Next job for you: a folding camera quadcopter with a collision-sensor turret on its back. It's for the toy importer we supply. They sell to the big store chains and reopen our price every January, so there has to be room left in it. Aim for a factory cost of $38 at 60,000 a year, and don't make me pay for two tools where one would do.

The people flying it are teenagers and beginners, indoors or outside on calm, dry days. It must weigh under 250 g ready to fly, stay inside 340 x 340 mm with the blades turning, and fold into a 180 x 130 x 90 mm pouch with nothing taken off. I want 12 minutes in the air from a 3.7 V lithium pack, at 30 W average or less. From the handset, the camera has to look anywhere from level to straight down. The turret has to notice a wall on any of the four sides. The pack should come out by hand without tools, refuse to go in upside down, and charge from an ordinary 5 V, 1 A micro USB lead. It will get dropped, so it should survive a 1 m fall onto a wooden floor.

We're a plastics moulder with a hand assembly line. We can't do insert or two-colour moulding, and nobody on the line fits parts by feel, so it has to go together right the first time.

**Design reasoning**

## What 250 g and 30 W allow

I design for 215 g, a weight of 0.215 × 9.81 = 2.1 N. Twelve minutes at 30 W takes 6.0 Wh. A 1,800 mAh cell at 3.7 V holds 6.7 Wh, so a new cell lands with a tenth left.

Four 134 mm rotors sweep 0.056 m². Ideal hover power is 2.11^1.5 / √(2 × 1.2 × 0.0564) = 8.3 W, so rotors, motors and electronics together must reach 28% efficiency. The other load case is the 1 m fall: 0.215 × 9.81 × 1 = 2.1 J, possibly all on one pod.

## Rotors and folding settle each other

| Choice | Taken | Weighed | Why it loses |
|---|---|---|---|
| Rotor size | 134 mm | 100 mm | Ideal power rises to 11.2 W, or 40 W at 28% |
| | | 155 mm, the most that leaves 30 mm between discs inside 340 mm | From the same hinges the arms grow from 45 to 59 mm, and the folded pods collide |
| Rear arms | Fold forward | Fold rearward | Pods end 57 + 45 + 10.7 = 113 mm behind centre; about 194 mm long |
| Propeller | Two hinged blades | One piece | Folded rotor axes sit 27 mm apart, only 8 mm of it sideways; 15 mm wide propellers laid lengthwise at one height clash |
| Echo receiver | One, fed by a light guide | Four in the turret | Three more receivers to buy |

The rotor axes stand 166 mm apart across and 164 mm along. The front arms fold 128° rearward and the rear arms 138° forward. At 128° for both, folded pods would pass with 2.9 mm between them; the extra 10° makes it 5.3 mm. The user lays the blades back along the arms first.

## One arm for two corners

The price aim decides this. Front right and rear left share one arm moulding, and the other diagonal takes its mirror image: two arm tools instead of four. The arm must then click at 128° in one place and 138° in the other, and nowhere between.

A sprung acetal ring, keyed to the hinge post, does this. Its two lobes are less than half its height. Front rings sit lobes up, rear rings lobes down. The arm's 128° notches go only halfway down, so a rear ring's lobes pass beneath them.

Upside down, a front ring would not hold its arm folded, and a rear one would also click at 128°. So one of the ring's two keys stands 0.9 mm aside, and the rear posts mirror the front ones: a ring the wrong way up stays on top of its post. The arm has a lug under its heel, and the shoulder's rim is lowered only where the right arm swings it. An arm of the wrong hand, which would otherwise drop in, stops 1 mm high; put in half folded, it cannot be opened.

The arm turns plastic on plastic on a 6.6 mm post moulded into the lower shell, with no bearing or insert. One screw from below joins the shells through each post. The post's collar and the upper shell leave the arm 0.1 mm of upright play, so nobody sets a hinge by feel. I estimate 0.14 N m to release, or 0.14 / 0.045 = 3 N at the pod, still to be tested. Motor reaction peaks at 10.6 mN m, so it cannot fold an arm in flight; the shaking of a rotor with a chipped blade has to be tested too.

## Motors and blades

Direct-drive 1304 outrunners avoid gears. At 4,500 rpm/V they give 60 / (2π × 4,500) = 2.1 mN m per amp. The motor can take 6 A, but the controllers hold it to 5 A, so it gives at most 10.6 mN m. I estimate 390 g of full thrust at 3.7 V, 1.8 times the weight.

A blade of about 1 g, centred 30 mm out, pulls 0.001 × 0.03 × 963² = 28 N at 9,200 rpm. That pull straightens the blades, so the pivots need no spring. An M2 shoulder screw holds each blade with 0.1 mm of play under its head.

The front discs reach over the nose. Coning the blades up 1.4° puts their tips 3.7 mm above it.

Open blades at this speed can cut a beginner's hand or face. Guards that fold in along the arms, as the blades do, have to be worked out, and weight, flight time, both sizes and the turret's range checked again with them.

## Tilting the camera without a servo beside it

A servo on the tilt axis would hang 16 mm out from one side of the camera, exposed under the nose. I put it 14.4 mm behind, inside the bracket. Two gears spanning that distance would have radii of about 8 and 6.4 mm, too big for a cheek arm 12.4 mm high. An idler keeps them small.

With 21 teeth driven by 17, 90° of tilt takes 111° of the servo's 120°. A wire spring holds all the teeth on one flank, so the picture does not jump with backlash. It peaks at 2.2 mN m, against the 5 mN m rated at the tilt axis.

## Seeing walls over the blades

The blades reach about 56 mm above the ground. Four infrared emitters at 71.5 mm look over them, pulsed in turn. Echoes enter under the turret head and go down one light guide to one receiver on the main board. The board knows which emitter is lit, and so which side the wall is on.

## Pack, power and wiring

The pack slides in from the tail, and a sprung tongue latches it. Its barb catches 1.0 mm of the belly. Two keys under the deck match chamfers on the pack's lid, so an inverted pack stops at the mouth. The USB socket is on the inner end; the pack must come out to charge.

Three 0.9 mm wires per motor run through the arm, under its root beside the post, and along the hollow shoulder to a plug. The four signal plugs have 3, 4, 5 and 6 ways, so each fills only its own socket.

## Materials and moulds

| Pieces | Material | Process | What it asks of the shape |
|---|---|---|---|
| Shells, deck, turret, camera housing and bracket, cheeks, pack case, button | ABS | Injection moulding | Thin, drafted walls, about 1.2 mm in the shells; slides for holes and details on the sides |
| Arms, leg covers | PC-ABS, tougher in a fall | Injection moulding | Arm open below, closed by the leg cover |
| Blades | PA6-GF30 | Injection moulding | Fed at the eye, so fibres run along the blade |
| Detent ring, tilt and servo gears | Acetal | Injection moulding | Gates away from teeth and lobes |
| Idler | PA6, running against acetal | Injection moulding | Plain bore |
| Lenses, window, light guide | PC | Injection moulding | Polished tools |
| Bias spring | Spring steel | Wire bending | Leg, coil and tang from one wire |
| Battery contacts | Brass, tinned | Stamping | Flat blank |
| Three boards | FR4 | Etched and reflowed | Flat, with slots or holes for tabs and leads |

Motors, servo, cameras, video module, cell, connectors and screws are bought.

## Assembly and repair

Arms, camera unit, turret and pack are built separately. The camera unit, button and deck are fitted to the lower shell, then the arms drop onto their posts, followed by rings and boards. The upper shell closes it, with screws from below. Blades and pack go on last. A broken blade costs one screw; a broken leg costs three.

## Check against the brief

| Target | Verdict |
|---|---|
| Under 250 g | 215 g without guards; to be checked again with them |
| 340 x 340 mm flying | 300 x 298 mm without guards; to be checked again with them |
| 180 x 130 x 90 mm folded | About 156 x 113 x 79 mm without guards, blades laid back; to be checked again with them |
| 12 minutes, 30 W, 3.7 V | Hovering takes an estimated 7 A × 3.7 V = 26 W; even at 30 W a new cell lasts 6.7 / 30 h = 13 minutes without guards; to be worked out again with them and tested in flight |
| Camera level to straight down | Met for travel: 90 × 21 / 17 = 111° of the servo's 120°; control from the handset is to be tested |
| Walls on four sides | Four emitters fitted; range to be tested with the guards on |
| Pack by hand, one way up, USB | Met: a thumb frees the latch, an inverted pack is 13.3 mm high where the keys leave 12.2 mm, and the charger takes 0.9 A of the 1 A; charging takes at least 6.7 / 4.5 = 1.5 h |
| 1 m fall | Not shown: what 2.1 J does to a pod, its arm and the hinge post has to be worked out, then drop-tested |
| Indoors, or outside on calm, dry days | Not shown: flight and the turret's range are to be tested in both, the range in sunlight too |
| Flown by teenagers and beginners | Missed: the open blades can cut them, and the guards have to be worked out |
| $38 at 60,000 a year | Not costed: parts, tools and labour have to be priced before release, with room for January; shared arms and rings, plain hinges and the single receiver serve it, but the guards will add to it |
| No inserts or two-colour parts | Met: each moulding is one plastic, and the screws that bite into plastic form their own threads |
| Right first time, nothing fitted by feel | Missed in places: the tilt spring is wound 60° by hand, a blade of the wrong hand also fits, and an idler meshed one tooth out shifts the tilt by 360 / 21 = 17°; these steps need a jig or a check. A detent ring the wrong way up or an arm of the wrong hand stops short |

Weak spots, open wherever I name a change or a check:
- Left to itself, a full pack at full throttle would give about 21 A, or 5.3 A a motor, on motor drivers and plugs rated 5 A, and a sudden throttle step might briefly pass the battery socket's 25 A. So the controllers hold each motor to 5 A, which costs a full pack a little thrust; the motors' 4 × 5 = 20 A and about 1 A for the electronics stay within the socket's rating too. The drivers and plugs then run right at their rating, and they and the socket still need a heat test.
- A blade hanging level in its pivot play clears the nose by only 2.3 mm. Arm play, blade bending and moulding tolerances still have to be taken off that; if too little is left, the coning must grow.
- The shells' outside creases and the roots of their ribs are sharp, so cracks in the drop test will probably start there. Both must be rounded; the radii, and the wall that they leave, have to be worked out.
- The legs do not fold, and they set much of the pouch height.

The model that follows has neither this rounding nor the guards yet. Both, and the jigs or checks, must be ready before its release.

design.py (build123d, millimetres) builds the pieces and their assembly, and ends with product, the parts list, where each made piece names the folder of its shop programs. Its other words: bodies: what moves as one, the first standing still; joins: how the copies of a body hold; joints: a tree, each at 0 in the pose drawn; stops: copies that meet at the end of a range; couples: gears, screws, belts and cables; followers: pushed along until they touch; springs: their two ends; cables: drawn only; order: each copy with the way it comes from, and how far; show: about six seconds of the product at work; limbs: a latch, tab or flap that bends as part of its piece; yearly: how many are made in a year; spec: the ratings, loads, sizes and flows of such a product; drives: what moves each axis; balances: it walks, flies, swims or balances. Part 1 of 3:

FILE: design.py
"""Folding camera quadcopter with a collision-sensor turret. The nose points to -y, the feet stand on z = 0."""

import functools
import math

from build123d import *


# ---- Mouldings in general
WALL = 1.2
DRAFT = math.tan(math.radians(1))
CORE_DRAFT = math.tan(math.radians(0.6))  # bosses, ribs and bores
SHUT_OFF = math.tan(math.radians(3.2))  # edges along which the mould's halves shut on each other
COVE, RIB_COVE = WALL / 2, WALL / 4  # radii in inside corners and at the roots of ribs
GATE_WELL, GATE_ROOM = 2, 0.5  # width and depth of the room for the vestige of a pin gate
BIG_SCREW, BIG_PILOT, BIG_CLEAR, BIG_HEAD_ROOM, BIG_BOSS = 1.7, 1.35, 2.0, 3.7, 3.6  # thread-forming
SMALL_SCREW, SMALL_PILOT, SMALL_CLEAR, SMALL_HEAD_ROOM, SMALL_BOSS = 1.4, 1.1, 1.7, 3.1, 3.1  # thread-forming
TINY_SCREW, TINY_PILOT, TINY_CLEAR = 1.2, 0.95, 1.4  # thread-forming

# ---- Axes
HINGE_X, HINGE_Y = 45.5, 57
ARM_ANGLE, ARM_LENGTH = 33.5, 45
FRONT_FOLD, REAR_FOLD = 128, 138
TILT_Y, TILT_Z, TILT_RANGE = -64.6, 20.6, 90
BLADE_RADIUS, BLADE_FOLD, BLADE_SWING = 4.5, 90, (-112, 129)  # a blade swings until it meets its mate
# Each corner: side in x, side in y, and the angle at which its blades stand.
CORNERS = {"front right": (1, -1, 52), "rear left": (-1, 1, 48), "front left": (-1, -1, 129), "rear right": (1, 1, 138)}

# ---- Body
SEAM_Z, NOSE_SEAM_Z = 36, 41
TAIL_Y, BELLY_Z, TAIL_BELLY_Z, CHIN_Z = 56.5, 19, 20, 33.4
CROWN_RADIUS = 250
ROOF = [(-84, 48.6), (-60, 51.2), (-36, 52.3), (-12, 51.9), (12, 50.7), (36, 48.9), (60, 46.9)]  # y, height
# Levels of the spine: height, half widths at the four stations, y of the tail, radius of the tail's corners.
SPINE_STATIONS = (-63, -8, 34)
SPINE = [(18, 15.8, 17.6, 17.5, 18.4, TAIL_Y - 0.7, 2.5), (27.5, 19.4, 21.6, 18.9, 21.4, TAIL_Y - 0.2, 4.5), (SEAM_Z, 22.6, 22.2, 19.4, 22.9, TAIL_Y, 6.5),
         (42.5, 22.4, 21.8, 19, 22.7, TAIL_Y - 0.2, 7), (53, 16.4, 14.4, 10.8, 12.6, 51.4, 4)]
KEEL = [(62, TAIL_BELLY_Z, 0), (62, 60, 0), (-66, 60, 0), (-66, 35, 0), (-50, 35, 0), (-49.4, 23.5, 0), (-15, BELLY_Z, 0), (32, BELLY_Z, 0), (33, TAIL_BELLY_Z, 0)]
# Sections of the head: y, half width, height of the crown, radius of the lower corners.
HEAD = [(-2, 16.9, 50.3, 2.3), (-8, 22.2, 50.7, 2.4), (-14, 27.4, 51.1, 2.5), (-20, 30.8, 51.4, 2.6), (-26, 31.3, 51.6, 2.8), (-32, 30.9, 51.7, 3), (-38, 30.45, 51.8, 3.2),
        (-44, 30.1, 51.8, 4.2), (-50, 29.75, 51.7, 5.6), (-56, 29.4, 51.45, 6.8), (-62, 28.9, 51.1, 7.6), (-68, 28.2, 50.6, 8), (-74, 27.4, 50, 8.2), (-80, 26.6, 49.3, 8.2), (-86, 25.8, 48.6, 8.2)]
HEAD_LEAN, HEAD_EDGE = 2.6, 3.2
NOSE_Y, FACET_WALL = -79.2, 1.5
NOSE_BEVEL, CHIN_SLOPE = ((-78.9, 46.6), (-66, 52.8)), ((-78.9, 40.5), (-55, 33))
LAMP_X, LAMP_Y, LAMP_Z, LAMP_ANGLE = 21.5, -70.5, 43.7, 45
LENS_D, LENS_SPIGOT, LENS_SEAT = 9, 5.5, 0.4
PILOT_LAMP_Z, LED_D = 43, 3
NOSE_GROOVE = [(15, -69.8, 6), (24.4, -60.8, 4), (33, -56, 0)]
GROOVE_W, GROOVE_DEPTH = 0.55, 0.35
VENT_W, VENT_Y, VENT_FLOOR, VENT_FINS, VENT_PITCH, VENT_FIN = 27.4, (-61.5, -51.3), 48.6, 12, 2, 0.9
VENT_LAND = 0.5  # under the throat
REAR_VENT_W, REAR_VENT_Y, REAR_VENT_Z, REAR_SLOTS, REAR_SLOT_PITCH = 13.6, (31.8, 39.6), 47.5, 5, 2.3
GILLS_Y, GILL_W = (25, 32.5), 3.2
STUD_X, STUD_Y, STUD_TOP, STUD_D = 13.1, 47.4, 49.6, 6.6
ROOF_RIBS = [(-42, 48.2), (-29, 48.4), (15, 46.8)]  # y and lower edge
PAD_FOOT = (15.7, 22.4)  # a guard pad under each side of the belly
BAY_HALF, BAY_Y = 14.7, -42.9  # the notch in the belly that takes the camera bracket

# ---- Shoulders and arms, with u outward from the hinge and v toward the side that the arm folds to
SHOULDER_R, SHOULDER_TAPER, SHOULDER_LOW, SHOULDER_TOP, PANEL_Z = 9, 0.017, 26.8, 41.2, 40.4
FORK_LOW, FORK_TOP = 30, 38
PANEL_END = {-1: 30, 1: 23}  # front, rear
PAD_X, PAD_Z = 25.5, 25.4
POST_D, POST_SLOT, POST_COLLAR, POST_WEB = 6.6, 1.6, 8.8, 33.3
SLOT_SHIFT = 0.9  # one of a post's two slots stands aside, so that a detent ring goes in only one way up
HAND_LUG_U, HAND_LUG_V, HAND_LUG_LOW = (-2.6, -0.6), (-8.5, -7.5), 29  # under an arm's heel; it keeps an arm of the wrong hand out
ARM_LOW, ARM_TOP, ROOT_R, HEEL_U = 30.2, 37.8, 8.4, -3.2
ARM_HALF_HEEL, ARM_HALF_ROOT, ARM_HALF_POD, ARM_END = 8.8, 8.3, 6.5, 38
ARM_SLOTS_U, ARM_SLOTS_V = (20, 25, 30), 4.4
POD_R, POD_TOP, POD_BORE, CAP_LOW = 10.7, 44.4, 17.4, 28.2
COVER_START, COVER_T, COVER_SEAT, COVER_BOSS_TOP = 9.6, 1.1, 31.7, 32.8
COVER_SCREWS = [(13.5, 0), (ARM_LENGTH + 1.2, 6.6), (ARM_LENGTH + 1.2, -6.6)]  # the pair beside the leg takes a skidding landing
DETENT_LOW, DETENT_H, DETENT_HUB, DETENT_R, DETENT_POCKET = 34.8, 3, 4.15, 6.7, 6.95
DETENT_SPAN, DETENT_ROOT_T, DETENT_TIP_T, DETENT_PRELOAD, LOBE_R, LOBE_H = 60, 1.8, 1.1, 0.12, 0.7, 1.4
NOTCH_DEPTH, NOTCH_FLANK, NOTCH_LEAD = 0.4, 28, 1.5  # a notch lies some degrees past its stop, so that the lobe presses the arm onto it

# ---- Motor, a 1304 outrunner; heights from the pod's floor
BELL_D, BELL_TOP, BELL_SEAM = 16.4, 10.8, 8.5
MOTOR_SCREW_R, MOTOR_FOOT, SHAFT_D, TUBE_D, BEARING_D, BEARING_H = 5, 2.1, 1.5, 5.2, 4, 2
STATOR_D, STATOR_LOW, STATOR_H, TEETH, MAGNETS = 13, 3.4, 4, 9, 12
MOTOR_SCREW_ANGLES = (0, 120, 240)

# ---- Blade; heights from the bell. Rows: radius from the eye, trailing edge (across, high), leading edge (across, high), thickness, camber.
EYE_D, EYE_NECK, EYE_H, EYE_STEP, EYE_RECESS, EYE_FLOOR = 6.2, 5.2, 4.7, 1.7, 4.3, 3.5
PIVOT_D, PIVOT_THREAD, PIVOT_PITCH, PIVOT_REACH, PIVOT_PLAY = 3, 2, 0.4, 2, 0.1  # a shoulder screw M2
BLADE_ROOT = [(1.5, -2, 2.5, 2.2, 3.5, 1.6, 0.1), (5, -5.1, 1.7, 3.5, 4.3, 1.6, 0.4), (8.5, -8.5, 0.9, 4.9, 5.1, 1.5, 0.9), (12, -9.1, 0.7, 6, 5.7, 1.4, 1.2)]
BLADE_SPAN = [BLADE_ROOT[-1], (22, -8.2, 1.3, 6.2, 5.7, 1.3, 1.1), (32, -7.2, 2.1, 6, 5.7, 1.2, 1), (42, -6.2, 2.9, 5.5, 5.6, 1.1, 0.8), (52, -5.2, 3.7, 4.5, 5.5, 1, 0.6), (62.5, -4.2, 4.5, 2.7, 5.3, 1, 0.3)]
SECTION_SHARES = [0, 0.04, 0.1, 0.18, 0.3, 0.5, 0.7, 0.87, 0.95, 1]
BLADE_WALL, BLADE_NOSE = 0.9, 0.12  # the least wall between the two tapers, and how far the edges bulge
TRAILING_EDGE, LEADING_EDGE = (0.3, 2), (0.6, 0.6)  # thickness of the edge, and length of the taper that runs out to it
BLADE_CONE = 1.4  # degrees; the tip passes 3.7 over the head, and 2.3 when the blade hangs level in its pivot's play

# ---- Turret
STEP_HALF, STEP_Y, STEP_TOP, STEP_RAISED = 11.3, (-22.4, 9.2), 56.4, 58.5
NECK_HALF, NECK_Y, NECK_TOP = 7.9, (-18.6, 4.4), 64
TURRET_HALF, TURRET_TOP, TURRET_Y, TURRET_BROW, TURRET_R = 10.2, 79, (-19.3, 3.6), -16.6, 3.3
EYE_Z, SIDE_EYE_Y, SIDE_EYE_D = 71.5, -5.8, 3.8
TURRET_SCREWS, TURRET_LEAD, TURRET_SPIGOT_D, TURRET_SPIGOT_H = (-13, -1), (4.2, -12.6), 3.4, 0.4
RECEIVER, GUIDE_X, GUIDE_Y, GUIDE_W, GUIDE_T, GUIDE_LOW = (-3.9, -7), (-6.4, 5), (-13.5, 1.5), 2.6, 1.2, 43.8
GUIDE_GATE = (GUIDE_X[1] - 2, RECEIVER[1])
TURRET_BOARD_Z, TURRET_BOARD_T, TURRET_BOARD_HALF, TURRET_BOARD_Y = 68, 0.8, 8.1, (-17.5, 2.2)
EMITTERS = [(0, -13.2, 0), (1.8, SIDE_EYE_Y, 90), (-1.8, SIDE_EYE_Y, -90), (0, -2.7, 180)]  # where the leads stand, and the turn from forward

# ---- Camera
CAMERA_HALF, CAMERA_R, CAMERA_DEPTH, WINDOW_T = 10.2, 8, 8.1, 1.2
CAMERA_LENS_X, CAMERA_SCREW_X = 4.5, -5.25
WINDOW_GATE_Z = -4.5  # on the window's back
EYE_RINGS = (2.9, 2.3, 1.7)
FLEX_W, FLEX_END, FLEX_T = 5, 8, 0.2  # the cameras' flat leads: neck, contact end and thickness
YOKE_HALF, PLATE_T, YOKE_Y, YOKE_LOW = 10.5, 1.1, (-55.6, -45.2), 15
CHEEK_R, CHEEK_X, CHEEK_WALL, CHEEK_ARM = 8.1, 14.6, 1.1, (6.2, -44.6)
CHEEK_STEPS = [(6.3, 15.9), (4.2, 17.6)]  # radius, x
CHEEK_SCREW, CHEEK_WELL = (12.5, 24.9), 2.5  # x and z, diameter
CHEEK_SEAT, LUG_Y, LUG_X = TILT_Y - 4.9, (TILT_Y - 4, TILT_Y - 1.3), 13.7
TRUNNION_D, TRUNNION_FLAT, IDLER_PIN, TILT_PLAY, GEAR_GRIP = 4.2, 1.4, 2, 0.1, 0.03
MODULE, TILT_TEETH, SECTOR_TEETH, PINION_TEETH, BACKLASH, GEAR_X, GEAR_W = 0.4, 21, 7, 17, 0.04, 11.7, 1.65
BIAS_WIRE, BIAS_R, BIAS_TURNS, BIAS_PITCH, BIAS_BEND, BIAS_WIND = 0.3, 2.5, 6, 0.35, 0.4, 60  # the bias spring, and the degrees that it is wound when level
BIAS_LEG, BIAS_FOOT, BIAS_X, BIAS_TANG, BIAS_HUB = 3.4, 10.8, 13.65, 4, 16.2  # radius and tip of its leg, x of its first coil, its tang, end of its hub
PINION_W, PINION_GATE, THRUST_PAD = CHEEK_X - CHEEK_WALL - GATE_ROOM - GEAR_X, 2.3, 2.8  # a pinion's width and the radius of its gate; the pad that keeps the idler on its pin
IDLER_Y = TILT_Y + MODULE * (TILT_TEETH + PINION_TEETH) / 2
SERVO_Y = IDLER_Y + MODULE * PINION_TEETH
SERVO_T, SERVO_L, SERVO_X, SPLINE_D, SPLINE_FLAT = 6.2, 13.4, (-6.7, 9.3), 2.8, 1
SERVO_TOP, SERVO_PAD = TILT_Z + SERVO_L - SERVO_T / 2, (4.5, 6, 3.5)
YOKE_SCREWS = [(-6.5, -55.1), (6.5, -55.1), (4, -44.8)]

# ---- Inside, all
PACK_HALF, PACK_Y, PACK_LOW, PACK_SEAM, PACK_TOP, PACK_WALL = 16, (-17, TAIL_Y + 9), 21.4, 27.6, 34.7, 1
PACK_KEY, WELD_RIDGE = 1.8, 0.3
GRIP_RIBS, GRIP_RIB_W, GRIP_RIB_H, THUMB_Z = [TAIL_Y + 1.7 + 2.2 * k for k in range(3)], 1, 0.5, 17.5
CELL_SIZE, CELL_Y, CELL_PAD = (29, 58, 9), -3.4, (24, 38, 3)
LATCH_HALF, LATCH_ROOT, LATCH_END, LATCH_SLIT, LATCH_BARB, LATCH_BARB_H, LATCH_LIFT, LATCH_ROOM = 11, 43, GRIP_RIBS[-1] + 0.7, 0.9, 53.6, 1.2, 7.2, 1.75
CONTACT_X, CONTACT_Y, CONTACT_Z, CONTACT_T, CONTACT_W = 3.5, -20.5, 28.2, 0.6, 3
DECK_LOW, DECK_TOP, DECK_HALF, DECK_FRONT = PACK_TOP + 0.2, SEAM_Z - 0.1, 17, -31
DECK_SCREWS = [(side * x, y) for x, y in ((12, -22), (20.6, 37)) for side in (1, -1)]
BOARD_Z, BOARD_T, BOARD_HALF, BOARD_Y = 38, 1, 17, (-34, 52)
BOARD_SCREWS = [(side * 12.5, y) for y in (-13, 27) for side in (1, -1)]
SHELL_SCREWS = [(23.8, 47, POST_WEB, 5), (19.3, 1.4, 28, 12), (21.5, -57.3, 36.8, 5)]  # x, y, seat, length
BUTTON_Y, BUTTON_D, BUTTON_SEAT, BUTTON_STEM, BUTTON_PLAY, SWITCH_H, SWITCH_TRAVEL = -27, 5.6, 23.4, 2.4, 0.4, 2.5, 0.15
BUTTON_TRAVEL = BUTTON_PLAY + SWITCH_TRAVEL
FLOW_Y, FLOW_SEAT, FLOW_SIZE = -37, 24.6, 8
VIDEO_Z, VIDEO_HALF, VIDEO_Y, VIDEO_SCREWS = 39.5, 15, (-60, -38), [(-12.4, -48), (12.4, -48)]
BAROMETER, AERIAL = (-9.5, 4), (-13, 19)
CAMERA_SOCKET_X, FLOW_SOCKET_X, VIDEO_LEAD_X = 0, -2.5, 6
MOTOR_PLUG, MOTOR_PLUG_X, MOTOR_PLUG_Y, PHASE_PITCH = (4.5, 7.4, 2.1), 14.1, {-1: -24.5, 1: 42}, 1.8  # front, rear
WIRE_HOLE, LEAD_HOLE, LEAD_PITCH = 0.8, 0.5, 1.3
PLUGS = {"lamps": (-3.6, -14, 0, 6), "servo": (-10.5, -5.5, 0, 3), "video": (10.8, -3, 0, 5), "turret": (4.2, -10, 90, 4)}  # x, y, turn, ways
PLUG_H = 6.3
PACK_BOARD_Z, PACK_BOARD_T, PACK_BOARD_HALF, PACK_BOARD_Y = 25.4, 0.8, 14.5, (-15.8, -5)
USB_X, USB_Y, CONTACT_SLOT, CLIP_Y, CLIP_SLOT = 9.9, -13.2, (2.7, 0.9), -10.1, (2.6, 0.8)
TAB_X, TAB_Y, TAB_T, TAB_SLOT = 7.5, -6.5, 0.2, (5.8, 0.8)  # for the cell's flat tabs, 5 x 0.2 and 15 apart; plus is on the right
THERMISTOR_D, THERMISTOR_X, THERMISTOR_Z, CHARGE_LAMP_Y = 1.6, 2.6, 30.6, -9
LEG_FOOT, LEG_TOP = (4.7, 8.6, 3.35), (3.8, 9.7, 4.5)  # inner face and outer radius from the rotor's axis, half width
LED_PITCH, LED_LEADS, LENS_RISE, LENS_BACK = 2.54, 4, 1.7, 4.8


# ---------------------------------------------------------------- Outlines and drafted bodies
def outline(corners, inset=0.0, plane=Plane.XY):
    """A closed wire through corners (a, b, radius), listed anticlockwise, moved inward by inset."""
    points, ends = [Vector(a, b) for a, b, _ in corners], []
    for k, (_, _, radius) in enumerate(corners):
        into, out = (points[k] - points[k - 1]).normalized(), (points[(k + 1) % len(points)] - points[k]).normalized()
        corner = points[k] + (Vector(-into.Y, into.X) + Vector(-out.Y, out.X)) * (inset / (1 + into.dot(out)))
        turn = math.atan2(into.cross(out).Z, into.dot(out))
        radius = max(radius - math.copysign(1, turn) * inset, 0.3) if radius else 0
        reach = radius * math.tan(abs(turn) / 2)
        ends.append((corner - into * reach, corner + (out - into).normalized() * (radius / math.cos(turn / 2) - radius) if radius else None, corner + out * reach))
    edges = []
    for (start, middle, end), following in zip(ends, ends[1:] + ends[:1]):
        if middle is not None:
            edges.append(Edge.make_three_point_arc(*map(plane.from_local_coords, (start, middle, end))))
        edges.append(Edge.make_line(*map(plane.from_local_coords, (end, following[0]))))
    return Wire(edges)


def both_sides(half):
    """Corners on the +x side, in rising order, with their mirror images."""
    return [*half, *((-a, b, r) for a, b, r in reversed(half) if a)]


def oblong(a0, a1, b0, b1, radius=0):
    (a0, a1), (b0, b1) = sorted((a0, a1)), sorted((b0, b1))
    return [(a1, b0, radius), (a1, b1, radius), (a0, b1, radius), (a0, b0, radius)]


ALONG_Z, ALONG_X, ALONG_Y = Plane.XY.offset, Plane.YZ.offset, lambda y: Plane.XZ.offset(-y)


def stack(corners, *levels, along=ALONG_Z):
    """A solid through one outline at levels (height, inset)."""
    return Solid.make_loft([outline(corners, inset, along(height)) for height, inset in levels], ruled=True)


def slab(corners, start, end, inset=0.0, along=ALONG_Z):
    return Solid.extrude(Face(outline(corners, inset, along(start))), along(end).origin - along(start).origin)


def rib(corners, root, tip, along=ALONG_Z, draft=CORE_DRAFT):
    """The outline at its tip, growing by the draft toward its root."""
    return stack(corners, (root, -draft * abs(tip - root)), (tip, 0), along=along)


def coved(hollow, *heights, radius=COVE):
    """A hollow with its edges at these heights rounded, so that floor and walls meet in a fillet."""
    return hollow.fillet(radius, [edge for z in heights for edge in hollow.edges().filter_by_position(Axis.Z, z - 0.01, z + 0.01)])


def roots(part, z, *points):
    """The edges at height z that pass through these points (x, y): the feet of bosses and ribs."""
    level = part.edges().filter_by_position(Axis.Z, z - 0.01, z + 0.01)
    return [level.sort_by_distance((x, y, z))[0] for x, y in points]


def turned(a, b, *rings, along=ALONG_Z):
    """A round body at (a, b) through rings (height, diameter)."""
    rim = [(0, rings[0][0]), *((d / 2, height) for height, d in rings), (0, rings[-1][0])]
    axis = Axis(along(0).from_local_coords((a, b)), along(1).origin - along(0).origin)
    return Solid.revolve(Face(Wire.make_polygon([along(height).from_local_coords((a + r, b)) for r, height in rim])), 360, axis)


def boss(a, b, d, root, tip, along=ALONG_Z):
    """A boss or a core pin, d across at its tip."""
    return turned(a, b, (root, d + 2 * CORE_DRAFT * abs(tip - root)), (tip, d), along=along)


def rod(a, b, d, start, end, along=ALONG_Z):
    return turned(a, b, (start, d), (end, d), along=along)


def pilot(a, b, d, mouth, floor, along=ALONG_Z):
    """The cored hole for a thread-forming screw, with its lead-in."""
    way = math.copysign(1, floor - mouth)
    return turned(a, b, (mouth, d + 0.5), (mouth + 0.3 * way, d + CORE_DRAFT * abs(floor - mouth)), (floor, d - CORE_DRAFT * abs(floor - mouth)), along=along)


def pair(*shapes):
    return [*shapes, *(shape.mirror(Plane.YZ) for shape in shapes)]


def polar(radius, angle):
    return radius * math.cos(math.radians(angle)), radius * math.sin(math.radians(angle))


def hinge_place(sx, sy):
    """The frame of a shoulder and of its open arm."""
    return Location((sx * HINGE_X, sy * HINGE_Y, 0), sy * (ARM_ANGLE if sx > 0 else 180 - ARM_ANGLE))


def fold_of(sy):
    return REAR_FOLD if sy > 0 else FRONT_FOLD


# ---------------------------------------------------------------- The skin of the body; wall = 0 is its outside
@functools.cache
def roof(wall):
    """All that lies under the crown of the back."""
    sections = []
    for y, z in ROOF:
        left, top, right = ((x, y, z - wall - x * x / (2 * CROWN_RADIUS)) for x in (-35, 0, 35))
        sections.append(Wire([Edge.make_three_point_arc(left, top, right), *Wire.make_polygon([right, (35, y, 10), (-35, y, 10), left], close=False).edges()]))
    return Solid.make_loft(sections)


@functools.cache
def spine(wall):
    """The narrow body from the tail forward, with its belly."""
    levels = []
    for z, *widths, tail_half, tail_y, corner in SPINE:
        half = [(x, y, r) for x, y, r in zip(widths, SPINE_STATIONS, (0, 0, 25))] + [(tail_half, tail_y, corner)]
        levels.append(outline(both_sides(half), wall * (1.25 if z > 50 else 1.05), ALONG_Z(z - 0.3 * wall * (40 < z < 50))))
    bay = stack(oblong(-BAY_HALF, BAY_HALF, -70, BAY_Y, 1), (15, -wall - 0.2), (35 + wall / 2, -wall))
    body = (Solid.make_loft(levels, ruled=True) & slab(KEEL, -30, 30, wall, ALONG_X)).solid()
    body = (body & roof(wall)).solid()
    if wall == WALL:  # inside, belly and back meet the flanks in fillets
        floor = body.edges().filter_by_position(Axis.Z, BELLY_Z, 23).filter_by_position(Axis.Y, -40, TAIL_Y)
        body = body.fillet(COVE, floor.filter_by(lambda edge: abs(edge.center().X) > 1 or edge.center().Y > 50))
        body = body.fillet(WALL, body.faces().sort_by(Axis.Z)[-1].edges().filter_by(lambda edge: edge.center().Y > -50))
    return body - bay


@functools.cache
def head(wall):
    """The wide cheeks and the nose, before the nose is trimmed."""
    sections = []
    for k, (y, half, crown, low_radius) in enumerate(HEAD):
        before, after = HEAD[max(k - 1, 0)], HEAD[min(k + 1, len(HEAD) - 1)]
        half -= wall * (math.hypot(1, (after[1] - before[1]) / (after[0] - before[0])) - 1)
        edge, fall = half - HEAD_LEAN, 0.7 * (half - HEAD_LEAN - HEAD_EDGE) / CROWN_RADIUS
        apex = crown + CROWN_RADIUS * fall * fall / 2
        sections.append(outline(both_sides([(half, CHIN_Z, low_radius), (edge, apex - edge * fall, HEAD_EDGE), (0, apex, CROWN_RADIUS)]), wall, ALONG_Y(y)))
    return Solid.make_loft(sections)


def nose_plan(front):
    """The flat front and the two facets that carry the lamps."""
    return both_sides([(LAMP_X - LAMP_Y + front, front, 7), (45, LAMP_Y + 45 - LAMP_X, 0), (45, 70, 0)])


def nose_walls(inset):
    return Solid.make_loft([outline(nose_plan(NOSE_Y + back), inset + lean, ALONG_Z(z)) for z, back, lean in ((10, -0.3, -0.45), (PILOT_LAMP_Z + 1, 0, 0), (62, 2.5, 0.25))], ruled=True)


def nose_profile(wall, chin):
    """The bevel above the nose and the slope of the chin below it, across the whole body."""
    (tip, brow), (_, lip) = NOSE_BEVEL[0], CHIN_SLOPE[0]
    under = [(tip - 0.8, lip + 0.25, 1.6), (*CHIN_SLOPE[1], 0), (-54, 12, 0)] if chin else [(tip - 4.7, 12, 0)]
    side = [*under, (66, 12, 0), (66, 60, 0), (-65, 60, 0), (*NOSE_BEVEL[1], 0), (tip, brow, 4)]
    return slab(side, -50, 50, wall, ALONG_X)


def nose(wall, chin):
    """Trims the head to its front, its facets and its profile."""
    return nose_walls(wall * FACET_WALL / WALL) & nose_profile(wall, chin)


def shoulder_plan(length=48):
    wide = SHOULDER_R + SHOULDER_TAPER * length
    tip = SHOULDER_R * (1 - SHOULDER_TAPER)
    return [(SHOULDER_R, -tip, SHOULDER_R - 0.05), (SHOULDER_R, tip, SHOULDER_R - 0.05), (-length, wide, 0), (-length, -wide, 0)]


def shoulder(sy, wall):
    """A right shoulder, front or rear, as far as it stands out of the spine."""
    low, top = SHOULDER_LOW + wall, PANEL_Z - wall
    if wall:
        levels = [(low, wall + DRAFT * (SEAM_Z - low)), (SEAM_Z, wall), (top, wall + DRAFT * (top - SEAM_Z))]
    else:
        levels = [(low, 0.7), (low + 0.5, DRAFT * (SEAM_Z - low)), (SEAM_Z, 0), (SHOULDER_TOP - 1.1, DRAFT * 4), (SHOULDER_TOP, 1.2)]
    body = stack(shoulder_plan(), *levels)
    return (coved(body, low, top) if wall == WALL else body).moved(hinge_place(1, sy)) & slab(oblong(16.2, 70, -80, 80), 20, 50)


def shoulder_pad(wall):
    """The deeper root of a rear shoulder."""
    whole = stack(shoulder_plan(), (PAD_Z + wall, wall + 0.3), (SHOULDER_LOW + 2 + wall, wall + 0.15)).moved(hinge_place(1, 1))
    return whole & slab(oblong(16.2, PAD_X - wall, 0, 80), 20, 50)


def step_plan():
    return oblong(-STEP_HALF, STEP_HALF, *STEP_Y, 1.6)


def step(wall):
    """The lower step of the turret's pedestal."""
    top = [(STEP_TOP - wall, wall + 1)] if wall else [(STEP_TOP - 0.6, 0.9), (STEP_TOP, 1.6)]
    if wall == WALL:
        return coved(stack(oblong(-STEP_HALF, STEP_HALF, *STEP_Y, 3), (48, wall - 0.7), *top), STEP_TOP - wall)
    return stack(step_plan(), (48, wall - 0.7), *top)


@functools.cache
def blunt_hull(wall):
    return spine(wall).fuse(head(wall), step(wall))


@functools.cache
def shoulders(wall):
    return pair(shoulder(-1, wall), shoulder(1, wall) + shoulder_pad(wall))


@functools.cache
def hull(wall=0.0, chin=True):
    """The whole body as one solid; without its chin it runs straight down under the nose."""
    return (blunt_hull(wall) & nose(wall, chin)).fuse(*shoulders(wall)).solid()


# ---------------------------------------------------------------- The two shells
def nose_riser():
    """Ahead of the front shoulders the seam steps up; the step leans, so that the moulds shut on it."""
    edge = lambda u: tuple((hinge_place(1, -1) * Pos(u, -SHOULDER_R + SHOULDER_TAPER * u - 0.06, 0)).position)[:2]
    plan = both_sides([(edge(-6)[0], -100, 0), (*edge(-6), 0), (*edge(-28), 0)])
    return stack(plan, (SEAM_Z - 1, -SHUT_OFF), (NOSE_SEAM_Z, SHUT_OFF * (NOSE_SEAM_Z - SEAM_Z))) + slab(oblong(-27.1, 27.1, -58, -52), 30, PANEL_Z - WALL - 0.2)


def under_seam(gap=0.0):
    """The lower shell's share of the body. At the nose it keeps behind the upper shell's skirt."""
    skirt = slab(oblong(-31, 31, -100, -58), 25, 50) - nose_walls(FACET_WALL + gap)
    return slab(oblong(-90, 90, -110, 100), -10, SEAM_Z) + nose_riser() - skirt


def slot_end(sy):
    """How far a shoulder's side is open: the folded arm stops against the end of the slot."""
    fold, narrowing = math.radians(fold_of(sy)), (ARM_HALF_ROOT - ARM_HALF_POD) / ARM_END
    along, across = math.sin(fold) - narrowing * math.cos(fold), math.cos(fold) + narrowing * math.sin(fold)
    return (ARM_HALF_ROOT - 0.08 - SHOULDER_R * across) / (along + SHOULDER_TAPER * across)


def fork_slots(draft=CORE_DRAFT):
    """The gaps between the shoulder plates in which the arms swing; they are widest at the seam."""
    slots, widest = [], CORE_DRAFT * (SEAM_Z - FORK_LOW)
    for sy in (-1, 1):
        end = slot_end(sy)
        plan = [(12, -12, 0), (12, 12, 0), (-end, 12, 0), (-end, 2, 0), (HEEL_U, 2, 0), (HEEL_U, -12, 0)]
        plan = plan if sy < 0 else [(u, -v, r) for u, v, r in reversed(plan)]
        slots.append(stack(plan, *((z, draft * abs(z - SEAM_Z) - widest) for z in (FORK_LOW, SEAM_Z, FORK_TOP))).moved(hinge_place(1, sy)))
        # The rim is lower where the right arm swings its lug; the lug of a wrong one lands on what is left.
        slots.append(rib(oblong(HEEL_U + 0.2, 11, 11 * sy, -6.5 * sy), FORK_LOW + 1, HAND_LUG_LOW - 0.2).moved(hinge_place(1, sy)))
    return pair(*slots)


def facet(side):
    """The face that carries a corner lamp, with z pointing out of it."""
    out = polar(1, LAMP_ANGLE)
    return Plane((side * LAMP_X, LAMP_Y, LAMP_Z), x_dir=(0, 0, 1), z_dir=(side * out[0], -out[1], 0))


def lamp_axis(side):
    """From the floor of a lens seat straight back into the body, with x toward the side that the lens faces."""
    return Plane(facet(side).offset(-LENS_SEAT).origin, x_dir=(side, 0, 0), z_dir=(0, 1, 0))


def lamp_holes():
    seats = [turned(0, 0, (-LENS_SEAT, LENS_D + 0.1 - 2 * LENS_SEAT), (1, LENS_D + 2.2), along=facet(side).offset) for side in (1, -1)]
    bores = [boss(0, 0, LENS_SPIGOT + 0.05, -4, LENS_BACK + 0.2, lamp_axis(side).offset) for side in (1, -1)]
    return [*seats, *bores, turned(0, PILOT_LAMP_Z, (NOSE_Y - 1, LED_D + 1.3), (NOSE_Y + 0.1, LED_D + 0.1), (NOSE_Y + 2, LED_D + 0.1), along=ALONG_Y)]


def vent_funnel(wall=0.0):
    back, front = VENT_Y[1], VENT_Y[0]
    mouth, throat = oblong(-VENT_W / 2 - 0.3, VENT_W / 2 + 0.3, front - 1.6, back + 0.2, 2.2), oblong(-VENT_W / 2 + 1.1, VENT_W / 2 - 1.1, front + 3.6, back - 0.6, 1)
    return Solid.make_loft([outline(throat, 0.03 - wall, ALONG_Z(VENT_FLOOR - VENT_LAND)), outline(throat, -wall, ALONG_Z(VENT_FLOOR)), outline(mouth, -wall * 1.6, ALONG_Z(52.6))], ruled=True)


def vent_fins():
    back, front = VENT_Y[1], VENT_Y[0]
    side = [(front + 2.6, VENT_FLOOR - 1, 0), (back + 0.4, VENT_FLOOR - 1, 0), (back + 0.4, 51.3, 0), (front + 4.6, 51, 3.5)]
    return [slab(side, (k - (VENT_FINS - 1) / 2) * VENT_PITCH - VENT_FIN / 2, (k - (VENT_FINS - 1) / 2) * VENT_PITCH + VENT_FIN / 2, along=ALONG_X) for k in range(VENT_FINS)]


def tail_recesses():
    """The shallow channel that runs out at the tail, and the vent that is sunk in it."""
    channel = Solid.make_loft([outline(both_sides([(half, z, 0), (half + 3, z + 3, 0)]), plane=ALONG_Y(y)) for y, z, half in ((27, 49.8, 8.6), (58, 46.2, 7.6))], ruled=True)
    return [channel, stack(oblong(-REAR_VENT_W / 2, REAR_VENT_W / 2, *REAR_VENT_Y, 1.5), (REAR_VENT_Z, 0.4), (50, -0.3))]


def tail_studs():
    """Round studs on the tail's corners: one on top, and one on the bevel."""
    top = turned(STUD_X, STUD_Y, (46.6, STUD_D + 0.3), (STUD_TOP - 0.4, STUD_D), (STUD_TOP, STUD_D - 0.9))
    top -= turned(STUD_X, STUD_Y, (STUD_TOP - 0.5, 4.4), (STUD_TOP + 0.1, 4.8)) - turned(STUD_X, STUD_Y, (STUD_TOP - 0.6, 3.5), (STUD_TOP + 0.2, 3))
    top -= turned(STUD_X, STUD_Y, (STUD_TOP - 0.4, 1.2), (STUD_TOP + 0.1, 1.8))
    bevel = Plane((18.6, 49.2, 45.3), z_dir=(0.7, 0.24, 0.67)).offset
    return pair(top, turned(0, 0, (-0.7, 5.9), (0.65, 4.2), along=bevel) - turned(0, 0, (0.35, 2.4), (0.7, 3.1), along=bevel))


def gills():
    prisms = pair(*(stack(oblong(15.2 - k * 0.45, 18.5 - k * 0.4, y - GILL_W / 2, y + GILL_W / 2, 0.5), (43.6, 0.1), (50, -0.1)) for k, y in enumerate(GILLS_Y)))
    return [prism - spine(0.4) for prism in prisms]


def nose_groove():
    line = both_sides(NOSE_GROOVE + [(33, -40, 0)])
    band = stack(line, (SEAM_Z - 1, -GROOVE_W / 2 + 0.02), (54, -GROOVE_W / 2 - 0.02)) - slab(line, 30, 56, GROOVE_W / 2)
    return (band & slab(oblong(-29.4, 29.4, -80, -56), 30, 60)) - head(GROOVE_DEPTH)


def hinge_points():
    return [(sx * HINGE_X, sy * HINGE_Y) for sx, sy, _ in CORNERS.values()]


def shell_screw_points():
    return [(side * x, y, seat, length) for x, y, seat, length in SHELL_SCREWS for side in (1, -1)]


def boss_foot(seat, length):
    """The height at which an upper boss stands on its lower one."""
    return SEAM_Z if length > 5 else seat + WALL


def guide_bore():
    return boss(*RECEIVER, GUIDE_W + 0.5, STEP_TOP + 0.1, GUIDE_LOW - 0.3)


@functools.cache
def make_upper_shell():
    inner = [boss(x, y, BIG_BOSS, 54, boss_foot(seat, length)) for x, y, seat, length in shell_screw_points()]
    inner += [boss(x, y, BIG_BOSS, 41, POST_WEB + WALL) for x, y in hinge_points()]
    inner += [turned(x, y, (FORK_TOP - 0.1, POST_COLLAR), (41, POST_COLLAR + 0.1)) - turned(x, y, (FORK_TOP - 0.2, POST_D + 0.25), (41, POST_D + 0.15)) for x, y in hinge_points()]
    inner += [rib(oblong(-32, 32, y - 0.45, y + 0.45), 53, low) for y, low in ROOF_RIBS]
    inner += [boss(*RECEIVER, GUIDE_W + 2.7, STEP_TOP, GUIDE_LOW - 0.2)]  # hoods the infrared receiver
    tail_pad = slab([(28, 49, 0), (30.6, 46.3, 0), (40.8, 46.3, 0), (41.6, 46.9, 0), (55, 45.3, 0), (55, 50, 0), (28, 50, 0)], -10, 10, along=ALONG_X)
    panels = [stack(shoulder_plan(), (PANEL_Z, 2.3), (SHOULDER_TOP + 0.1, 1.9)).moved(hinge_place(1, sy)) & slab(oblong(PANEL_END[sy], 70, -80, 80), 30, 50) for sy in (-1, 1)]
    raised = slab([(-3.2, STEP_TOP - 0.5, 0), (9, STEP_TOP - 0.5, 0), (9, STEP_RAISED, 0), (-0.6, STEP_RAISED, 0.8)], -12, 12, along=ALONG_X) & stack(step_plan(), (48, -0.65), (STEP_RAISED - 0.5, 1.45), (STEP_RAISED + 0.1, 2))
    with BuildPart() as shell:
        add(hull())
        add(hull(WALL, False), mode=Mode.SUBTRACT)
        add(under_seam(), mode=Mode.SUBTRACT)
        add(fork_slots(), mode=Mode.SUBTRACT)
        add(tail_pad.fuse(*inner, vent_funnel(1)) & hull(WALL / 2, False))
        add([*tail_studs(), raised - stack(neck_plan(), (STEP_TOP, -0.1), (STEP_RAISED + 1, 0.05)) - slab(oblong(-8, 8, -5, 4), 50, STEP_TOP)])
        add(turned(0, PILOT_LAMP_Z, (NOSE_Y + 0.4, 6), (NOSE_Y - 0.6, 4.6), along=ALONG_Y))
        add(boss(0, sum(TURRET_SCREWS) / 2, 2.8, STEP_TOP - 0.2, STEP_RAISED))  # the sprue's stub stays inside the neck
        add([*pair(*panels), *tail_recesses(), *gills(), *lamp_holes(), vent_funnel().cut(*vent_fins()), nose_groove()], mode=Mode.SUBTRACT)
        with BuildSketch(ALONG_Z(45)):  # slots of the rear vent
            with Locations((0, REAR_VENT_Y[0] + 3.2)), GridLocations(REAR_SLOT_PITCH, 1, REAR_SLOTS, 1):
                Rectangle(1, 4.6)
        extrude(amount=4, mode=Mode.SUBTRACT)
        with BuildSketch(ALONG_Z(STEP_TOP - 2)):  # the turret's screws and its lead
            with Locations(*((0, y) for y in TURRET_SCREWS)):
                Circle(BIG_CLEAR / 2)
            with Locations(TURRET_LEAD):
                SlotOverall(6.5, 3.6, rotation=90)
        extrude(amount=2.1, mode=Mode.SUBTRACT)
        add(guide_bore(), mode=Mode.SUBTRACT)
        fillet(roots(shell, PANEL_Z - WALL, *((x, y + POST_COLLAR / 2) for x, y in hinge_points())), COVE)
        add([pilot(x, y, BIG_PILOT, POST_WEB + WALL, PANEL_Z - WALL) for x, y in hinge_points()], mode=Mode.SUBTRACT)
        add([pilot(x, y, BIG_PILOT, boss_foot(seat, length), seat + length + 0.9) for x, y, seat, length in shell_screw_points()], mode=Mode.SUBTRACT)
    return shell.part


def screw_wells():
    """The wells in which the heads of the shell screws and pivot screws sit."""
    return [boss(x, y, BIG_HEAD_ROOM, 15, seat) for x, y, seat in [*((x, y, seat) for x, y, seat, _ in shell_screw_points()), *((x, y, POST_WEB) for x, y in hinge_points())]]


def tail_opening():
    """The mouth of the battery's tunnel. A lead-in on each jamb widens upward, so that the mould's halves shut on a slope."""
    sill, half, levels = TAIL_BELLY_Z + WALL, PACK_HALF + 0.3, []
    for z, y in ((sill, TAIL_Y - 0.8), (SEAM_Z + 1, TAIL_Y - 0.2)):
        jamb, mouth = half + CORE_DRAFT * (z - sill), half + 0.1 + SHUT_OFF * (z - sill)
        levels.append(outline(both_sides([(jamb, 48, 0), (jamb, y - mouth + jamb, 0), (mouth, y, 0), (mouth, y + 6 + SHUT_OFF * (z - sill), 0)]), plane=ALONG_Z(z)))
    return Solid.make_loft(levels, ruled=True)


def belly_windows():
    """The button's bore, the downward camera's window, and the window for the barb of the battery's latch."""
    return [turned(0, BUTTON_Y, (18, BUTTON_D + 0.45), (BUTTON_SEAT, BUTTON_D + 0.3)), turned(0, FLOW_Y, (19, 8.4), (FLOW_SEAT - 0.8, 5.2), (FLOW_SEAT, 5.2)),
            slab(oblong(-LATCH_HALF - 0.5, LATCH_HALF + 0.5, LATCH_BARB - 4.2, LATCH_BARB + 0.35), 18, 22)]


def hinge_post(sy):
    """A shoulder's post, with slots for the keys of the detent ring and a socket for the upper shell's boss. Rear slots mirror the front ones."""
    post = turned(0, 0, (SHOULDER_LOW + 0.6, POST_COLLAR + 0.1), (ARM_LOW, POST_COLLAR), (ARM_LOW, POST_D + 0.04), (FORK_TOP - 0.3, POST_D - 0.12), (FORK_TOP, POST_D - 0.6))
    slots = [rib(oblong(x - POST_SLOT / 2, x + POST_SLOT / 2, 0.3 * side, 5 * side), FORK_TOP + 1, DETENT_LOW - 0.1) for x, side in ((0, 1), (-sy * SLOT_SHIFT, -1))]
    return post.cut(*slots, boss(0, 0, BIG_BOSS + 0.2, FORK_TOP + 1, POST_WEB + WALL))

@functools.cache
def make_lower_shell():
    inner = [boss(x, y, BIG_HEAD_ROOM + 1.8, 18, seat + WALL) for x, y, seat, _ in shell_screw_points()]
    inner += [boss(x, y, BIG_BOSS, 27, SEAM_Z) for x, y, _, length in shell_screw_points() if length > 5]
    inner += [boss(x, y, SMALL_BOSS, 18, DECK_LOW) for x, y in DECK_SCREWS] + [boss(x, y, SMALL_BOSS, 33, VIDEO_Z) for x, y in VIDEO_SCREWS]
    inner += [boss(0, BUTTON_Y, BUTTON_D + 2.3, 18, BUTTON_SEAT), rib(oblong(-FLOW_SIZE / 2 - 1.1, FLOW_SIZE / 2 + 1.1, FLOW_Y - FLOW_SIZE / 2 - 1.1, FLOW_Y + FLOW_SIZE / 2 + 1.1, 1), 19, FLOW_SEAT + 2)]
    inner += pair(rib(oblong(9.5, 10.4, -16, 33), 19, TAIL_BELLY_Z + WALL))  # rails under the battery
    inner += pair(*(rib(oblong(PACK_HALF + 0.35, 23, y - 0.45, y + 0.45), 19, DECK_LOW) for y in (-10, 12, 23)))  # ribs that guide it and carry the deck
    pad = lambda wide, long, z: outline(oblong(PAD_FOOT[0] - wide / 2, PAD_FOOT[0] + wide / 2, PAD_FOOT[1] - long / 2, PAD_FOOT[1] + long / 2, 0.6), plane=ALONG_Z(z))
    feet = pair(Solid.make_loft([pad(4, 9.5, BELLY_Z + 0.3), pad(3.4, 6.4, BELLY_Z - 1.5)], ruled=True))
    with BuildPart() as shell:
        add(hull())
        add(hull(WALL), mode=Mode.SUBTRACT)
        add(under_seam(0.1), mode=Mode.INTERSECT)
        add([*fork_slots(), tail_opening(), nose_groove()], mode=Mode.SUBTRACT)
        add(inner[0].fuse(*inner[1:]) & hull(WALL / 2))
        add([*feet, *(hinge_post(sy).moved(hinge_place(sx, sy)) for sx, sy, _ in CORNERS.values())])
        fillet(roots(shell, SHOULDER_LOW + WALL, *((x, y + POST_COLLAR / 2) for x, y in hinge_points())), COVE)
        add([*screw_wells(), *belly_windows()], mode=Mode.SUBTRACT)
        add(slab(oblong(-FLOW_SIZE / 2 - 0.1, FLOW_SIZE / 2 + 0.1, FLOW_Y - FLOW_SIZE / 2 - 0.1, FLOW_Y + FLOW_SIZE / 2 + 0.1), FLOW_SEAT, 30), mode=Mode.SUBTRACT)
        add([boss(x, y, BIG_CLEAR, boss_foot(seat, length) + 0.1, seat) for x, y, seat, length in shell_screw_points()], mode=Mode.SUBTRACT)
        add([rod(x, y, BIG_CLEAR, 30, 36) for x, y in hinge_points()], mode=Mode.SUBTRACT)
        add([pilot(x, y, SMALL_PILOT, DECK_LOW, DECK_LOW - 4.5) for x, y in DECK_SCREWS] + [pilot(x, y, SMALL_PILOT, VIDEO_Z, VIDEO_Z - 4.2) for x, y in VIDEO_SCREWS], mode=Mode.SUBTRACT)
        with BuildSketch(ALONG_Z(CHIN_Z - 1)):  # the camera bracket's screws, and the way for its leads
            with Locations(*YOKE_SCREWS):
                Circle(SMALL_CLEAR / 2)
            with Locations((0, YOKE_Y[0] + 1)):
                RectangleRounded(FLEX_END + 0.6, 6.4, 1, align=(Align.CENTER, Align.MIN))
        extrude(amount=3, mode=Mode.SUBTRACT)
        with BuildSketch(ALONG_Z(BELLY_Z - 1)):  # air inlets
            with Locations((0, 6)), GridLocations(4, 12, 4, 3):
                SlotOverall(8, 1.5, rotation=90)
        extrude(amount=2.6, mode=Mode.SUBTRACT)
    return shell.part


# ---------------------------------------------------------------- Arms
def arm_channel():
    return [(4, -ARM_HALF_ROOT + 0.2, 0), (ARM_END + 2, -ARM_HALF_POD + 0.1, 0), (ARM_END + 2, ARM_HALF_POD - 0.1, 0), (4, ARM_HALF_ROOT - 0.2, 0)]


def motor_screw_points():
    return [(ARM_LENGTH + x, y) for x, y in (polar(MOTOR_SCREW_R, angle) for angle in MOTOR_SCREW_ANGLES)]


def detent_pocket():
    """The pocket in an arm's root, with V notches for the ring's two lobes. The notches of a folded front arm go only half way down, so a rear ring's low lobes pass under them."""
    flank, apex = math.radians(NOTCH_FLANK), DETENT_POCKET + NOTCH_DEPTH - LOBE_R + LOBE_R / math.cos(math.radians(NOTCH_FLANK))
    vee = [(apex, 0, LOBE_R - 0.2), (apex - 1.5 * math.tan(flank), 1.5, 0), (apex - 1.5 * math.tan(flank), -1.5, 0)]
    rests = ((NOTCH_LEAD, DETENT_LOW), (-FRONT_FOLD - NOTCH_LEAD, DETENT_LOW + DETENT_H / 2), (-REAR_FOLD - NOTCH_LEAD, DETENT_LOW))
    return rod(0, 0, 2 * DETENT_POCKET, DETENT_LOW, ARM_TOP + 1).fuse(*(slab(vee, floor, ARM_TOP + 1).rotate(Axis.Z, turn + lobe) for turn, floor in rests for lobe in (0, 180)))


def pod_bore():
    return coved(boss(ARM_LENGTH, 0, POD_BORE - 0.15, POD_TOP + 1, ARM_TOP), ARM_TOP)


@functools.cache
def make_arm_a():
    """Front right and rear left; it folds anticlockwise."""
    ceiling, root_ceiling = ARM_TOP - WALL, DETENT_LOW - WALL
    plan = [(HEEL_U, -ARM_HALF_HEEL, 0.3), (ARM_END, -ARM_HALF_POD, 0), (ARM_END, ARM_HALF_POD, 0), (0, ARM_HALF_ROOT, 0)]
    root = turned(0, 0, (root_ceiling, 2 * ROOT_R - 0.1), (ceiling + 0.02, 2 * ROOT_R), (ceiling + 0.02, 3 * ROOT_R), (ARM_TOP, 3 * ROOT_R))
    channel = coved(stack(arm_channel(), (ARM_LOW - 1, WALL - 0.02), (ceiling, WALL + 0.1)), ceiling) - root.fillet(COVE, roots(root, ceiling + 0.02, (ROOT_R, 0)))
    with BuildPart() as arm:
        add(stack(plan, (ARM_LOW, 0), (ARM_TOP - 0.8, 0.08), (ARM_TOP, 0.8)))
        add(turned(0, 0, (ARM_LOW, 2 * ROOT_R), (ARM_TOP - 0.3, 2 * ROOT_R - 0.16), (ARM_TOP, 2 * ROOT_R - 0.7)))
        add(turned(ARM_LENGTH, 0, (ARM_LOW, 2 * POD_R), (POD_TOP - 1.1, 2 * POD_R - 0.35), (POD_TOP, 2 * POD_R - 2.4)))
        add([channel, coved(boss(0, 0, 2 * (ROOT_R - WALL) - 0.1, ARM_LOW - 1, root_ceiling), root_ceiling), coved(boss(ARM_LENGTH, 0, 2 * (POD_R - WALL) - 0.15, ARM_LOW - 1, ceiling), ceiling)], mode=Mode.SUBTRACT)
        add([boss(0, 0, POST_COLLAR, DETENT_LOW, ARM_LOW), *(boss(u, v, SMALL_BOSS, ARM_TOP - 0.5, COVER_BOSS_TOP) for u, v in COVER_SCREWS)])
        add(rib(oblong(*HAND_LUG_U, *HAND_LUG_V), ARM_LOW + 0.5, HAND_LUG_LOW))
        fillet(roots(arm, root_ceiling, (0, POST_COLLAR / 2)), COVE)
        fillet(roots(arm, ceiling, *((u - SMALL_BOSS / 2, v) for u, v in COVER_SCREWS)), RIB_COVE)
        add(turned(0, 0, (ARM_LOW, POST_D + 0.9), (ARM_LOW + 0.3, POST_D + 0.3), (DETENT_LOW, POST_D + 0.2)), mode=Mode.SUBTRACT)
        add([detent_pocket(), pod_bore(), *(pilot(u, v, SMALL_PILOT, COVER_BOSS_TOP, ceiling) for u, v in COVER_SCREWS)], mode=Mode.SUBTRACT)
        with BuildSketch(ALONG_Z(ceiling - 0.1)):
            with Locations(*((u, side * ARM_SLOTS_V) for u in ARM_SLOTS_U for side in (1, -1))):
                RectangleRounded(2.2, 1, 0.3)
            with Locations(*motor_screw_points()):
                Circle(0.95)
            with Locations((ARM_LENGTH, 0)):  # room for the shaft's clip
                Circle(2.6)
            with Locations((ARM_LENGTH - 6, 0)):  # the phase wires and their plug
                RectangleRounded(2.8, MOTOR_PLUG[1], 0.8)
        extrude(amount=WALL + 0.2, mode=Mode.SUBTRACT)
    return arm.part


def make_arm_b():
    """Front left and rear right."""
    with BuildPart() as arm:
        add(make_arm_a().mirror(Plane.XZ))
    return arm.part


def leg_section(z, inset):
    """Flat toward the body, and curved like the pod outside."""
    inner, outer, half = (foot + (top - foot) * z / CAP_LOW for foot, top in zip(LEG_FOOT, LEG_TOP))
    corners = [(inner, -half, 0.6), (outer - 0.2 * half, -half, 0.6), (outer + 0.2, 0, 9), (outer - 0.2 * half, half, 0.6), (inner, half, 0.6)]
    return outline([(ARM_LENGTH + u, v, r) for u, v, r in corners], inset, ALONG_Z(z))


def leg(low, high, inset=0.0):
    return Solid.make_loft([leg_section(low, inset), leg_section(high, inset)], ruled=True)


def cover_wells():
    return [boss(u, v, SMALL_HEAD_ROOM, CAP_LOW - 1, COVER_SEAT) for u, v in COVER_SCREWS]


@functools.cache
def make_leg_cover():
    """Closes the arm and the pod from below, and carries the leg."""
    plate = slab(arm_channel(), ARM_LOW, ARM_LOW + COVER_T, WALL + 0.12) & slab(oblong(COVER_START, ARM_LENGTH, -10, 10), 20, 40)
    with BuildPart() as cover:
        add(turned(ARM_LENGTH, 0, (CAP_LOW, 2 * LEG_TOP[1] + 0.3), (CAP_LOW + 1.2, 2 * POD_R - 0.1), (ARM_LOW, 2 * POD_R), (ARM_LOW, 2 * (POD_R - WALL) - 0.25), (ARM_LOW + COVER_T, 2 * (POD_R - WALL) - 0.4)))
        add([plate, leg(0, CAP_LOW)])
        add([boss(ARM_LENGTH, 0, 2 * (POD_R - WALL) - 2.3, 35, CAP_LOW + WALL), leg(3, CAP_LOW + 1.3, WALL)], mode=Mode.SUBTRACT)
        add([boss(u, v, SMALL_HEAD_ROOM + 1.9, CAP_LOW + WALL if u > ARM_END else ARM_LOW, COVER_BOSS_TOP) for u, v in COVER_SCREWS])
        add(cover_wells(), mode=Mode.SUBTRACT)
        add([rod(u, v, SMALL_CLEAR, ARM_LOW, 35) for u, v in COVER_SCREWS], mode=Mode.SUBTRACT)
    return cover.part


def make_detent_ring():
    """Keyed in the post. Two leaves that mirror each other press their lobes into the arm's notches, so it lets go at about 0.14 N m either way."""
    root, lobe = DETENT_R - DETENT_ROOT_T, DETENT_POCKET + NOTCH_DEPTH + DETENT_PRELOAD - LOBE_R
    with BuildPart() as ring:
        with BuildSketch():
            with BuildLine():
                ThreePointArc(*(polar(DETENT_R, angle) for angle in (90, 45, 0)))
                Line(polar(DETENT_R, 0), polar(DETENT_R - DETENT_TIP_T, 0))
                ThreePointArc(polar(DETENT_R - DETENT_TIP_T, 0), polar(root + 0.28, DETENT_SPAN / 2), polar(root, DETENT_SPAN - 5))
                ThreePointArc(polar(root, DETENT_SPAN - 5), polar((root + DETENT_HUB) / 2, DETENT_SPAN), polar(DETENT_HUB - 0.05, DETENT_SPAN - 5))
                Polyline(polar(DETENT_HUB - 0.05, DETENT_SPAN - 5), (0, DETENT_HUB / 2), (0, DETENT_R))
            make_face()
            with Locations((DETENT_R - DETENT_TIP_T / 2, 0)):
                RectangleRounded(DETENT_TIP_T, 2 * LOBE_R, 0.3)
            mirror(about=Plane.YZ)
            Circle(DETENT_HUB)
            with BuildSketch(mode=Mode.SUBTRACT):
                Circle(POST_D / 2 + 0.03)
                with Locations((0, POST_D / 2), (SLOT_SHIFT, -POST_D / 2)):  # the keys
                    Rectangle(POST_SLOT - 0.04, POST_D, mode=Mode.SUBTRACT)
                Circle(BIG_BOSS / 2 + 0.25)
        extrude(amount=DETENT_H)
        with BuildSketch(ALONG_Z(DETENT_H)):
            with GridLocations(2 * lobe, 1, 2, 1):
                Circle(LOBE_R)
            Circle(DETENT_R - DETENT_TIP_T / 2, mode=Mode.SUBTRACT)
        extrude(amount=-LOBE_H)
    return ring.part


# ---------------------------------------------------------------- Blades
def camber_line(row):
    """Points along a section from its trailing edge to its leading edge, with the upright thickness at each."""
    u, trail_v, trail_z, lead_v, lead_z, thick, camber = row
    start, chord, rise = trail_v + BLADE_NOSE, lead_v - trail_v - 2 * BLADE_NOSE, lead_z - trail_z
    points = []
    for s in SECTION_SHARES:
        taper = sum((BLADE_WALL - edge) * max(0, 1 - share * chord / length) ** 2 for share, (edge, length) in ((s, TRAILING_EDGE), (1 - s, LEADING_EDGE)))
        least = (BLADE_WALL - taper) * math.hypot(1, (rise + 4 * camber * (1 - 2 * s)) / chord)
        fullness = math.sin(math.pi * s ** 1.5) ** 0.7 if 0 < s < 1 else 0
        points.append((Vector(u, start + chord * s, trail_z + u * math.tan(math.radians(BLADE_CONE)) + rise * s + camber * 4 * s * (1 - s)), least + (thick - least) * fullness))
    return points


def aerofoil(row):
    back, face = ([point + Vector(0, 0, side * thick / 2) for point, thick in camber_line(row)] for side in (1, -1))
    lead, trail = (Edge.make_three_point_arc(a, (a + b) / 2 + Vector(0, out, 0), b) for a, b, out in ((back[-1], face[-1], BLADE_NOSE), (face[0], back[0], -BLADE_NOSE)))
    return Wire([Edge.make_spline(back, parameters=SECTION_SHARES), lead, Edge.make_spline(face, parameters=SECTION_SHARES), trail])


def eye_bore():
    return turned(0, 0, (-1, PIVOT_D + PIVOT_PLAY), (EYE_FLOOR, PIVOT_D + PIVOT_PLAY), (EYE_FLOOR, EYE_RECESS), (EYE_H + 2, EYE_RECESS + 0.1))


@functools.cache
def make_blade_a():
    """Turns anticlockwise, seen from above."""
    tip = BLADE_SPAN[-1]
    with BuildPart() as blade:
        add(Solid.make_loft([aerofoil(row) for row in BLADE_ROOT]))
        add(Solid.make_loft([aerofoil(row) for row in BLADE_SPAN]))
        add(slab([(-5, -12, 0), (tip[0] - 12, -12, 0), (tip[0] - 12, tip[1] - 1.35, 0), (tip[0] - 0.3, tip[1] + 0.15, 1), (tip[0] - 0.1, tip[3] - 0.1, 1.5), (tip[0] - 10, tip[3] + 2.9, 0), (-5, 12, 0)], -1, 10), mode=Mode.INTERSECT)
        add(turned(0, 0, (0, EYE_NECK), (EYE_STEP, EYE_NECK + 0.05), (EYE_STEP, EYE_D), (EYE_H - 0.3, EYE_D), (EYE_H, EYE_D - 0.5)))
        add(eye_bore(), mode=Mode.SUBTRACT)
    return blade.part


def make_blade_b():
    """Turns clockwise."""
    with BuildPart() as blade:
        add(make_blade_a().mirror(Plane.XZ))
    return blade.part


# ---------------------------------------------------------------- Motor, a bought unit
def make_motor_base():
    with BuildPart() as base:
        with BuildSketch():
            Circle(3.9)
            with PolarLocations(MOTOR_SCREW_R / 2, len(MOTOR_SCREW_ANGLES)):
                SlotCenterToCenter(MOTOR_SCREW_R, 3.6)
            with PolarLocations(MOTOR_SCREW_R, len(MOTOR_SCREW_ANGLES)):
                Circle(0.8, mode=Mode.SUBTRACT)
        extrude(amount=MOTOR_FOOT)
        add(turned(0, 0, (MOTOR_FOOT, TUBE_D + 0.6), (STATOR_LOW, TUBE_D + 0.6), (STATOR_LOW, TUBE_D), (STATOR_LOW + STATOR_H, TUBE_D)))
        top = STATOR_LOW + STATOR_H
        add(turned(0, 0, (0, 4.6), (0.8, 4.6), (0.8, BEARING_D), (0.8 + BEARING_H, BEARING_D), (0.8 + BEARING_H, 3.3), (top - BEARING_H, 3.3), (top - BEARING_H, BEARING_D), (top, BEARING_D)), mode=Mode.SUBTRACT)
    return base.part


def make_motor_stator():
    with BuildPart() as stator:
        with BuildSketch(ALONG_Z(STATOR_LOW)):
            with PolarLocations(4.5, TEETH):
                Rectangle(3.4, 1)
            with PolarLocations(STATOR_D / 2, TEETH):
                Rectangle(1.4, 3.2)
            Circle(STATOR_D / 2, mode=Mode.INTERSECT)
            Circle(TUBE_D / 2 + 0.8)
            Circle(TUBE_D / 2, mode=Mode.SUBTRACT)
        extrude(amount=STATOR_H)
    return stator.part


def make_motor_winding():
    coil = slab(oblong(-1.15, 1.15, STATOR_LOW - 0.9, STATOR_LOW + STATOR_H + 0.9, 0.9), 3.55, 5.7, along=ALONG_X) - slab(oblong(-0.5, 0.5, STATOR_LOW, STATOR_LOW + STATOR_H), 3, 6, along=ALONG_X)
    with BuildPart() as winding:
        with PolarLocations(0, TEETH):
            add(coil)
        add(rod(0, 0, 10.4, STATOR_LOW - 1.1, STATOR_LOW - 0.6) - rod(0, 0, 8.4, 0, 9))
    return winding.part


def make_motor_bearing():  # 681X, 1.5 x 4 x 2
    with BuildPart() as bearing:
        Cylinder(BEARING_D / 2, BEARING_H, align=(Align.CENTER, Align.CENTER, Align.MIN))
        Hole(SHAFT_D / 2 + 0.01)
    return bearing.part
